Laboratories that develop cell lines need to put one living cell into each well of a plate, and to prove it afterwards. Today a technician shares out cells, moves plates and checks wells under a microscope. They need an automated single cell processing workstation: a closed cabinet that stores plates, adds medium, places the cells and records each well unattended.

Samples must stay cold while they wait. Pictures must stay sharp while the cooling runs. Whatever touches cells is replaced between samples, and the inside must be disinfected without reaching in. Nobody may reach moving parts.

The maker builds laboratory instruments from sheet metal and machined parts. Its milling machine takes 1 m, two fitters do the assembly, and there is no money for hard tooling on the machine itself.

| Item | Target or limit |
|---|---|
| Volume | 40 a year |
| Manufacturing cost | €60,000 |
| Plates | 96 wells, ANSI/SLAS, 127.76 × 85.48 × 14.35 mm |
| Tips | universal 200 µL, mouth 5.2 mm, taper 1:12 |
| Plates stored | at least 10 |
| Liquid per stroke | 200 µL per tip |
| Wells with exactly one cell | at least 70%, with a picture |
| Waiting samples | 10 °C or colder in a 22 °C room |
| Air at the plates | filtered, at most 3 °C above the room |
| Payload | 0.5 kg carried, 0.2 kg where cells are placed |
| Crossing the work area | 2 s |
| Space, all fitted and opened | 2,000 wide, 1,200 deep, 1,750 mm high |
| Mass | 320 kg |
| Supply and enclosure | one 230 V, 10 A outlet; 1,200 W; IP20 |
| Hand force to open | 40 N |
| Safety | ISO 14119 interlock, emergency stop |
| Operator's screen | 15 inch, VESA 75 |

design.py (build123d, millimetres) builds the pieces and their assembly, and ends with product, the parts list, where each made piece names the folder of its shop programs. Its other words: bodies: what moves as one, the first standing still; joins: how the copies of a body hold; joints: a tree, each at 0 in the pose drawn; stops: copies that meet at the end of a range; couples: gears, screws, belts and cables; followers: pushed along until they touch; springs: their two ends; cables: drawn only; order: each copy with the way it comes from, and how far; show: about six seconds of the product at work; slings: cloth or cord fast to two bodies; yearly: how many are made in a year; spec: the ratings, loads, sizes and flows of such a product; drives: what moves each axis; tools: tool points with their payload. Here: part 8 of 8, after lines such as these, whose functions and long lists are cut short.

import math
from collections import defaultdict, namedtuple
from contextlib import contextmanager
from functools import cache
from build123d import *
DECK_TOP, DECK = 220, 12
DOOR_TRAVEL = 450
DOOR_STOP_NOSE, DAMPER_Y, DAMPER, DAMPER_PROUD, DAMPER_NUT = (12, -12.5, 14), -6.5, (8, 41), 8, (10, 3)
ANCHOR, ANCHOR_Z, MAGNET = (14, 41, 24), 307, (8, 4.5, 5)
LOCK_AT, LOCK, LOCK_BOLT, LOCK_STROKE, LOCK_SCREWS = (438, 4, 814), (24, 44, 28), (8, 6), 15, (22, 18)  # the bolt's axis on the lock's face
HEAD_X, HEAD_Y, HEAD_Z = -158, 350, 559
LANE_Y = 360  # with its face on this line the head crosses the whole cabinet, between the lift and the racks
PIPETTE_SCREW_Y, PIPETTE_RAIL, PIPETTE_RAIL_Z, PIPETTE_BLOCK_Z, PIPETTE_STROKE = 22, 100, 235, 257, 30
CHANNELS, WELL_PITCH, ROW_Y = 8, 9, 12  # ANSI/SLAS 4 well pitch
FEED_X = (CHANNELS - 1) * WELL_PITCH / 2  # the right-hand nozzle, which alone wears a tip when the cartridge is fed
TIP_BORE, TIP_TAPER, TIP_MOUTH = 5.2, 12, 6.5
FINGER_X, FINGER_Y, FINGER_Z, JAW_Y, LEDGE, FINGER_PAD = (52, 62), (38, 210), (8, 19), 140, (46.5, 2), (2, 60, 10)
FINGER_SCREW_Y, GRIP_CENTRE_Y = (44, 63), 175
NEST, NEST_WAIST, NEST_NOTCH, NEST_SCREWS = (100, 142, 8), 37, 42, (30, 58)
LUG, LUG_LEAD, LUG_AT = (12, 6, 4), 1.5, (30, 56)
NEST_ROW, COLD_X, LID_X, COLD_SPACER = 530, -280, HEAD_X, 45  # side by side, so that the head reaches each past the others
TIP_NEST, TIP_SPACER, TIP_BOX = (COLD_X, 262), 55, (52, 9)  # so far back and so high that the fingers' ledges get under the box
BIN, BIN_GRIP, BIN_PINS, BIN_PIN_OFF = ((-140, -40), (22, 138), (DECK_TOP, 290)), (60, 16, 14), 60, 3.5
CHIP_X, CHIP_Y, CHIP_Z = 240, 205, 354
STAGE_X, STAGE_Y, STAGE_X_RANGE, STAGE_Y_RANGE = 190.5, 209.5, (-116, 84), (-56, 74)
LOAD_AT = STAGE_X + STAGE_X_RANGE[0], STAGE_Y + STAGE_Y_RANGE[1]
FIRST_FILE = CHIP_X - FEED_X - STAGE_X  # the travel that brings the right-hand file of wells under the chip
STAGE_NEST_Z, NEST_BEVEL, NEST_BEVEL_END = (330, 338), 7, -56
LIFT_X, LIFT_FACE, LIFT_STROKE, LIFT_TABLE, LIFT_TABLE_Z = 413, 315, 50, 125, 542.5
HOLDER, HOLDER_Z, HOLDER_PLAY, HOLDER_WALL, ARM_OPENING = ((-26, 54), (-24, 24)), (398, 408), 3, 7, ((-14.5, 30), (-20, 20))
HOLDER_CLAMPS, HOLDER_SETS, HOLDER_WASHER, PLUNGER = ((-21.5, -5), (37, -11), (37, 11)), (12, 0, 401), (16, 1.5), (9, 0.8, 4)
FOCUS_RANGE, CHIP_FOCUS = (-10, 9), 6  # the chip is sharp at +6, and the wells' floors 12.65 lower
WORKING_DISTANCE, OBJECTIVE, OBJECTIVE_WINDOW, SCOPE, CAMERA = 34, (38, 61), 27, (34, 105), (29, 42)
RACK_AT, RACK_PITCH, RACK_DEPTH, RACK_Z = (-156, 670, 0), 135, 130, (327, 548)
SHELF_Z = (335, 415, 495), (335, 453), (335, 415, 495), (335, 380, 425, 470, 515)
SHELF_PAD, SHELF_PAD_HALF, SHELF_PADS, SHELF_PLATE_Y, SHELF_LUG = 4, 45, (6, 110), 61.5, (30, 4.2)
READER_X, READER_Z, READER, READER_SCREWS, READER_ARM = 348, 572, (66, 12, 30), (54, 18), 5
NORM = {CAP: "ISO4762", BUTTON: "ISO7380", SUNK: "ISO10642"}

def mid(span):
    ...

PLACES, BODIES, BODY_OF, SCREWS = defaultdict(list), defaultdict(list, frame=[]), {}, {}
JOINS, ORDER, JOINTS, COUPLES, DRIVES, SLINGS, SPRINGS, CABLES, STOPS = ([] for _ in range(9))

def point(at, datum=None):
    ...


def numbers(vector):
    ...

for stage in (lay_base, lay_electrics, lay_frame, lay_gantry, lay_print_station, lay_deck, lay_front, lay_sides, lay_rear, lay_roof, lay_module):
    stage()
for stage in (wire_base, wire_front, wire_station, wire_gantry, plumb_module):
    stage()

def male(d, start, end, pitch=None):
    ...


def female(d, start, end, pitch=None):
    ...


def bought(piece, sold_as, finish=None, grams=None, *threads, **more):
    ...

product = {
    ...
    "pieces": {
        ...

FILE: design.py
        **bought("Focus table", "crossed-roller slide table 50 x 65", "blackened steel", 220),
        **bought("Microscope tube", "wide-field video microscope tube, 1x, C-mount, for 1.2 inch sensors, with coaxial LED lamp 24 V 3 W", "black paint", 330, female(26, -6, 0, 0.706), male(25.4, -SCOPE[1] - 4, -SCOPE[1], 0.794)),
        **bought("Objective", "wide-field microscope objective 4x, NA 0.3, field 5 mm, working distance 34, with a sealed front window", "chrome", 300, male(26, -5, 0, 0.706)),
        **bought("Camera", "USB 3 camera, 24 megapixels, 1.2 inch (14.6 x 12.6 mm), C-mount, 5 V 3 W", "black paint", 80, female(25.4, -6, 0, 0.794)),
        **bought("Print chip", "CMOS thermal print chip, 640 nozzles of 30 um in a field of 2.5 x 1.55 mm, on its flexible circuit", "#b8741a plastic", 1),
        **bought("Contact block", "spring contact block, 7 pins", "light grey plastic", 6),
        **bought("Ball plunger", "spring plunger M4 x 9 with ball, 6 N", "stainless steel", 0.7, male(4, 0, PLUNGER[0])),
        **bought("Wide washer", "penny washer 4.3 x 16 x 1.5", "stainless steel", 2.2),
        **bought("Thumb screw", "flat knurled thumb screw DIN 653 M4 x 12", "stainless steel", 7, male(4, -12, 0)),
        **bought("Board spacer", "spacer sleeve 3.2 x 6 x 6, nylon", "black plastic", 0.2),
        **bought("Spacer", "hexagon spacer M4 x 65", "stainless steel", 27, male(4, -8, 0)),
        **bought("Tip nest spacer", "hexagon spacer M4 x 55", "stainless steel", 23, male(4, -8, 0)),
        **bought("Cold block spacer", "hexagon spacer M4 x 45", "stainless steel", 19, male(4, -8, 0)),
        **bought("Stop spacer", "hexagon spacer M4 x 42", "stainless steel", 18, male(4, -8, 0)),
        **bought("Hose nipple", "shut-off quick coupling: nipple M8 with bonded seal, and socket with ear clamp for an 8 mm hose", "stainless steel", 35, male(8, -8, 0)),
        **bought("Block probe", "screw-in Pt100 probe M6 x 8, with lead and plug", "stainless steel", 8, male(6, -8, 0)),
        **bought("Tank probe", "screw-in Pt100 immersion probe M6, 100 long, with bonded seal, lead and plug", "stainless steel", 16, male(6, -8, 0)),
        **bought("Air probe", "air temperature and humidity probe, 8 mm, M6 stud, USB, 5 V 0.1 W", "stainless steel", 12, male(6, -8, 0)),
        **bought("Microplate", "96-well microplate, ANSI/SLAS", "light grey plastic", 45, prop=True),
        **bought("Tip box", "rack of 96 universal pipette tips, 200 uL, mouth 5.2", "#5f7fa8 plastic", 90, prop=True),
        **bought("Barcode reader", "fixed-mount barcode reader, 5 V 1 W, reads from 50 to 200 mm within 20 degrees", "black plastic", 30),
        **bought("Ioniser", "ioniser, 24 V 3 W", "black plastic", 110),
        **bought("Door switch", "coded magnetic safety switch, two channels, 24 V, on within 10 mm", "yellow plastic", 50),
        **bought("Door magnet", "actuator magnet of the safety switch, on its spacer", "yellow plastic", 25),
        **bought("Door lock", "solenoid guard lock with bolt monitoring, 24 V 8 W, locked by its spring, 15 mm stroke, holds 1000 N, auxiliary release on an extension shaft", "black paint", 155),
        **bought("Lock bolt", "solenoid guard lock with bolt monitoring, 24 V 8 W, locked by its spring, 15 mm stroke, holds 1000 N, auxiliary release on an extension shaft", "stainless steel", 17),
        **bought("Door seal", "self-adhesive pile seal 3 x 9, 2.8 m", "black felt", 35, material="felt"),
        **bought("Sill seal", "self-adhesive pile seal 3 x 9, 904 long", "black felt", 11, material="felt"),
        **bought("Seal pad", "self-adhesive pile seal 3 x 9, 27 long", "black felt", 0.3, material="felt"),
        **bought("Pot magnet", "pot magnet 8 x 4.5 with M3 stud, 13 N", "nickel", 2, male(3, -MAGNET[2], 0)),
        **bought("Door damper", "miniature hydraulic damper M8 x 1, stroke 8, 3.5 J, with positive stop, return force 3 N", "blackened steel", 10, male(DAMPER[0], -DAMPER[1], 0, 1)),
        **bought("Damper nut", "thin lock nut M8 x 1, 10 across flats", "blackened steel", 1, female(DAMPER[0], 0, DAMPER_NUT[1], 1)),
        **bought("UV lamp", "UV-C lamp 15 W with holders and 24 V ballast", "white paint", 300),
        **bought("Motor supply", "enclosed power supply 230 V to 48 V 12.5 A", "aluminium", 1400),
        **bought("Control supply", "enclosed power supply 230 V to 24 V 14 A", "aluminium", 650),
        **bought("Chip supply", "enclosed power supply 230 V to 12 V 4 A", "aluminium", 250),
        **bought("Computer", "industrial computer with graphics processor, 24 V 150 W", "dark grey paint", 3200),
        **bought("Breaker", "residual-current circuit breaker, two poles, 230 V 10 A, 30 mA", "white plastic", 230),
        **bought("Contactor", "safety contactor 16 A DC with mirror contact, coil 24 V", "grey plastic", 320),
        **bought("Safety relay", "two-channel safety relay with off-delay and guard-lock output, 24 V", "yellow plastic", 190),
        **bought("Terminal block", "terminal block with fuses, 230 V 10 A", "grey plastic", 180),
        **bought("Earth bar", "earth bar, eight ways", "brass", 190),
        **bought("Stepper drive", "closed-loop stepper drive, CANopen, 48 V 5 A, with 24 V logic supply, input for incremental or absolute encoder, and brake output", "black paint", 250),
        **bought("Fan filter", "HEPA fan filter unit 305 x 305, 24 V 25 W", "dark grey paint", 3000),
        **bought("Base fan", "fan 80 x 25, 24 V 2 W", "black plastic", 85),
        **bought("Light bar", "LED bar, cyan, 24 V 6 W, in an aluminium channel", "aluminium", 70),
        **bought("Weld stud", "aluminium weld stud M6 x 14", "aluminium", 1, male(6, 1, 14)),
        **bought("Spring drum", "constant-force spring 34 N, 25 x 0.5, on its ball-bearing drum", "stainless steel", 190),
        **bought("Spring band", "constant-force spring 34 N, 25 x 0.5, on its ball-bearing drum", "stainless steel", 58, flexible=True),
        **bought("Mains inlet", "mains inlet IEC C14 with switch, fuse and filter, 230 V 10 A", "dark grey plastic", 110),
        **bought("Socket block", "panel coupler block, two USB and two RJ45", "black plastic", 60),
        **bought("Stop button", "emergency stop button 22 mm, two NC contacts", "#e01010 plastic", 35, male(22, -12, 0, 1)),
        **bought("Stop button bezel", "bezel ring 38 x 2 for a 22 mm button", "black plastic", 2),
        **bought("Stop button nut", "ring nut M22 x 1", "black plastic", 3, female(22, 0, 6, 1)),
        **bought("Screen", "touch monitor 15 inch, 24 V 15 W, VESA 75", "#2e2e2e plastic", 1500),
        **bought("Condenser", "finned condenser 400 x 220", "black paint", 2200),
        **bought("Condenser fan", "fan 172 x 38, 230 V 25 W", "black plastic", 700),
        **bought("Compressor", "hermetic compressor, 230 V 180 W, with overload protector", "black paint", 7200),
        **bought("Compressor mount", "rubber mount 20 x 15, M5, male and female", "black rubber", 14, male(5, -6, 0)),
        **bought("Dock mount", "rubber mount 10 x 10, M4, male and female", "black rubber", 3, male(4, -6, 0)),
        **bought("Filter drier", "copper filter drier 15 g, with its clip and capillary tube", "copper", 90),
        **bought("Evaporator", "brazed plate heat exchanger 73 x 190, 10 plates, stainless, with foam shell and foot bracket", "black foam", 1000),
        **bought("Thermostat", "electronic thermostat with probe, Pt100 input, relay, terminals and network port, 230 V 8 A", "grey plastic", 260),
        **bought("Pump", "self-priming circulating pump, 230 V 20 W", "black plastic", 800),
        **bought("Cooling coil", "finned-tube water-to-air heat exchanger 130 x 180 x 30, with shroud for a 120 mm fan", "aluminium", 750),
        **bought("Blower", "radial blower 120 x 32, 230 V 30 W, double insulated, 20 m3/h at 250 Pa", "black plastic", 380),
        **bought("Filter cassette", "HEPA H13 mini-pleat cassette 130 x 90 x 30 with flange", "white plastic", 120),
        **{name: {"bought": f"{NORM[head]} M{d:g}x{length}"} for name, (head, d, length) in SCREWS.items()},
    },
    "bodies": dict(BODIES),
    "joins": JOINS,
    "joints": JOINTS,
    "couples": COUPLES,
    "followers": [{"joint": "eject", "between": ["Ejector rod-1", "Piston bar-1"], "toward": -1}],
    # The door's two springs carry 68 N of its 71; at either stop two magnets hold it with 26 N, against 6 N from the dampers, and the lock's bolt keeps it there even if a spring breaks
    "stops": STOPS,
    # X, y and z have absolute encoders and never home: their zeros are taught once, at their switches. After a power cut the head leaves a shelf forward, to the lane,
    #   and any other place straight up. When it is parked, lift (upward), focus, stage and pipette home on their switches, and the gripper once it is empty.
    "drives": DRIVES,
    "tools": [{"on": "Right finger-1", "at": [HEAD_X, HEAD_Y + GRIP_CENTRE_Y, HEAD_Z + LEDGE[1]], "payload_kg": 0.5},
              {"on": "Stage nest-1", "at": [STAGE_X, STAGE_Y, STAGE_NEST_Z[1]], "payload_kg": 0.2}],
    "slings": SLINGS,
    "springs": SPRINGS,
    # 230 V 10 A: inlet with switch, fuse and filter, breaker, terminal block; from there 3 x 1.5 mm2 to the three supplies, and to a C13 plug for the chiller (1.5 A).
    #   The thermostat switches compressor and condenser fan by the probe in the cold block (3 C); a second, in the tank of water with 20% glycol, guards against frost.
    #   Pump and blower run on. The computer sets and reads it over its network lead.
    # Earth: from the inlet to the roof, and by the terminal block to the earth bar; from there a wire each to plate, base frame, deck, floor, rear and both side covers;
    #   in the module, from the thermostat's terminals to a second bar, and on to base, hood, front and rear. The metal under each terminal is left bare.
    #   Door, surround and screen arm lie by wires of 24 V only.
    # 48 V 12.5 A: motor supply, two contactors in series, looped through the nine drives (5 A each; 16.1 A of phase current in all, 6 A from the supply).
    #   One orange hybrid cable from each drive carries the windings, the encoder and the home switch: x 4 A, y 3 A (X chain),
    #   z 2 A and its 24 V brake on the drive's brake output (X and Y chains), grip 0.7 A with the plate sensor and pipette 1.2 A (all three chains),
    #   stage x and stage y 1.7 A, focus 0.8 A, lift 1 A. The home switches of x and stage x go to the controller's inputs.
    # 24 V 14 A: control supply to computer and screen (7 A); safety relay, contactors and door lock (1 A); the drives' logic, looped through all nine, which feeds
    #   the encoders, the z brake and eight sensors, and keeps the positions while the 48 V is off (1.8 A); and the controller board (3 A), whose seven outputs switch
    #   filter fan, base fan, both light bars, UV lamp, ioniser and microscope lamp. The controller commands drives and pulse board over CAN.
    # 12 V 4 A: chip supply, second poles of both contactors, pulse board, print chip.
    # 5 V: camera, barcode reader and air probe, on the computer's USB. The panel's USB and network sockets go to the computer.
    # Stop button and door switch: two channels each to the safety relay. It cuts the UV lamp's feed at once and has the drives brake to a stand; 0.5 s later it drops
    #   both contactors (48 V and 12 V; the z brake closes), whose mirror contacts it reads back. Only then does it draw the door lock's bolt, when asked on the screen.
    "cables": CABLES,
    "order": ORDER,
    "show": [
        # The door locks, and the stage comes out. The right-hand nozzle takes one tip: the rows are used from the front, and a row from the left
        {"move": {"lock": LOCK_STROKE, "x": TIP_NEST[0] - 2 * FEED_X - HEAD_X, "y": TIP_NEST[1] - 5.5 * WELL_PITCH - ROW_Y - HEAD_Y, "stage x": STAGE_X_RANGE[0], "stage y": STAGE_Y_RANGE[1], "lift": LIFT_STROKE}, "seconds": 0.4},
        {"move": {"z": DECK_TOP + TIP_SPACER + NEST[2] + sum(TIP_BOX) - TIP_MOUTH - HEAD_Z}, "seconds": 0.3},
        {"move": {"z": -150}, "seconds": 0.15},
        # It draws 190 uL from one well of the cold plate, and gives them into the cartridge; the seven bare nozzles move only air
        {"move": {"x": COLD_X - 2 * FEED_X - HEAD_X, "y": NEST_ROW + WELL_PITCH / 2 - ROW_Y - HEAD_Y, "pipette": 20}, "seconds": 0.3},
        {"move": {"z": -217}, "seconds": 0.15},
        {"move": {"pipette": 0}, "seconds": 0.15},
        {"move": {"z": 0}, "seconds": 0.2},
        {"move": {"x": CHIP_X - FEED_X - HEAD_X, "y": CHIP_Y - ROW_Y - HEAD_Y}, "seconds": 0.45},
        {"move": {"z": HOLDER_Z[1] + LIFT_STROKE + 30 - HEAD_Z}, "seconds": 0.15},
        {"move": {"pipette": 22}, "seconds": 0.15},
        {"move": {"z": 0}, "seconds": 0.15},
        # It strips the tip over the bin
        {"move": {"x": mid(BIN[0]) - HEAD_X, "y": BIN[1][1] - 30 - ROW_Y - HEAD_Y}, "seconds": 0.3},
        {"move": {"z": -190, "pipette": PIPETTE_STROKE}, "seconds": 0.2},
        # By way of the lane, the gripper goes to the last shelf, from there to the reader, and on to the stage
        {"move": {"y": LANE_Y - HEAD_Y, "z": SHELF_Z[-1][-1] + SHELF_PAD - LEDGE[1] - HEAD_Z - 0.5, "pipette": 0}, "seconds": 0.25},
        {"move": {"x": RACK_AT[0] + (len(SHELF_Z) - 0.5) * RACK_PITCH - HEAD_X}, "seconds": 0.35},
        {"move": {"y": RACK_AT[1] + SHELF_PLATE_Y - GRIP_CENTRE_Y - HEAD_Y}, "seconds": 0.2},
        {"move": {"grip": 7.9}, "seconds": 0.1},
        {"move": {"z": SHELF_Z[-1][-1] + SHELF_PAD + LUG[2] - HEAD_Z}, "seconds": 0.1},
        {"move": {"y": LANE_Y - HEAD_Y}, "seconds": 0.2},
        {"move": {"x": READER_X - HEAD_X, "z": READER_Z - LEDGE[1] - 7 - HEAD_Z}, "seconds": 0.2},
        {"move": {"x": LOAD_AT[0] - HEAD_X}, "seconds": 0.25},
        {"move": {"y": LOAD_AT[1] - GRIP_CENTRE_Y - HEAD_Y, "grip": 0}, "seconds": 0.25},
        {"move": {"z": STAGE_NEST_Z[1] - LEDGE[1] - HEAD_Z - 0.5}, "seconds": 0.25},
        {"move": {"grip": 7.9}, "seconds": 0.1},
        {"move": {"grip": 0}, "seconds": 0.1},
        {"move": {"z": 0}, "seconds": 0.25},
        # The chip comes down, the stage carries the wells under it, and the microscope looks at the nozzles and then at a well's floor
        {"move": {"x": 0, "y": 0, "stage x": FIRST_FILE, "stage y": 0, "lift": 0, "focus": CHIP_FOCUS}, "seconds": 0.4},
        {"move": {"stage x": FIRST_FILE + 7 * WELL_PITCH}, "seconds": 0.3},
        {"move": {"stage y": 5 * WELL_PITCH, "focus": CHIP_FOCUS - 12.5, "lock": 0}, "seconds": 0.3},
        # The door opens on the finished plate, and the bolt holds it up
        {"move": {"door": DOOR_TRAVEL}, "seconds": 0.6},
        {"move": {"lock": LOCK_STROKE}, "seconds": 0.1},
    ],
    "spec": {"grams": 280000,
             "volts": 230, "watts": 1200, "ip": 20, "mates": [["VESA plate-1", "VESA 75"]],
             "flows": [{"of": "water", "bar": 1, "in": numbers(point((0, 0, 15), PLACES["Hose nipple"][1])), "out": numbers(point((0, 0, 15), PLACES["Hose nipple"][0])), "bore": 4}]},
}
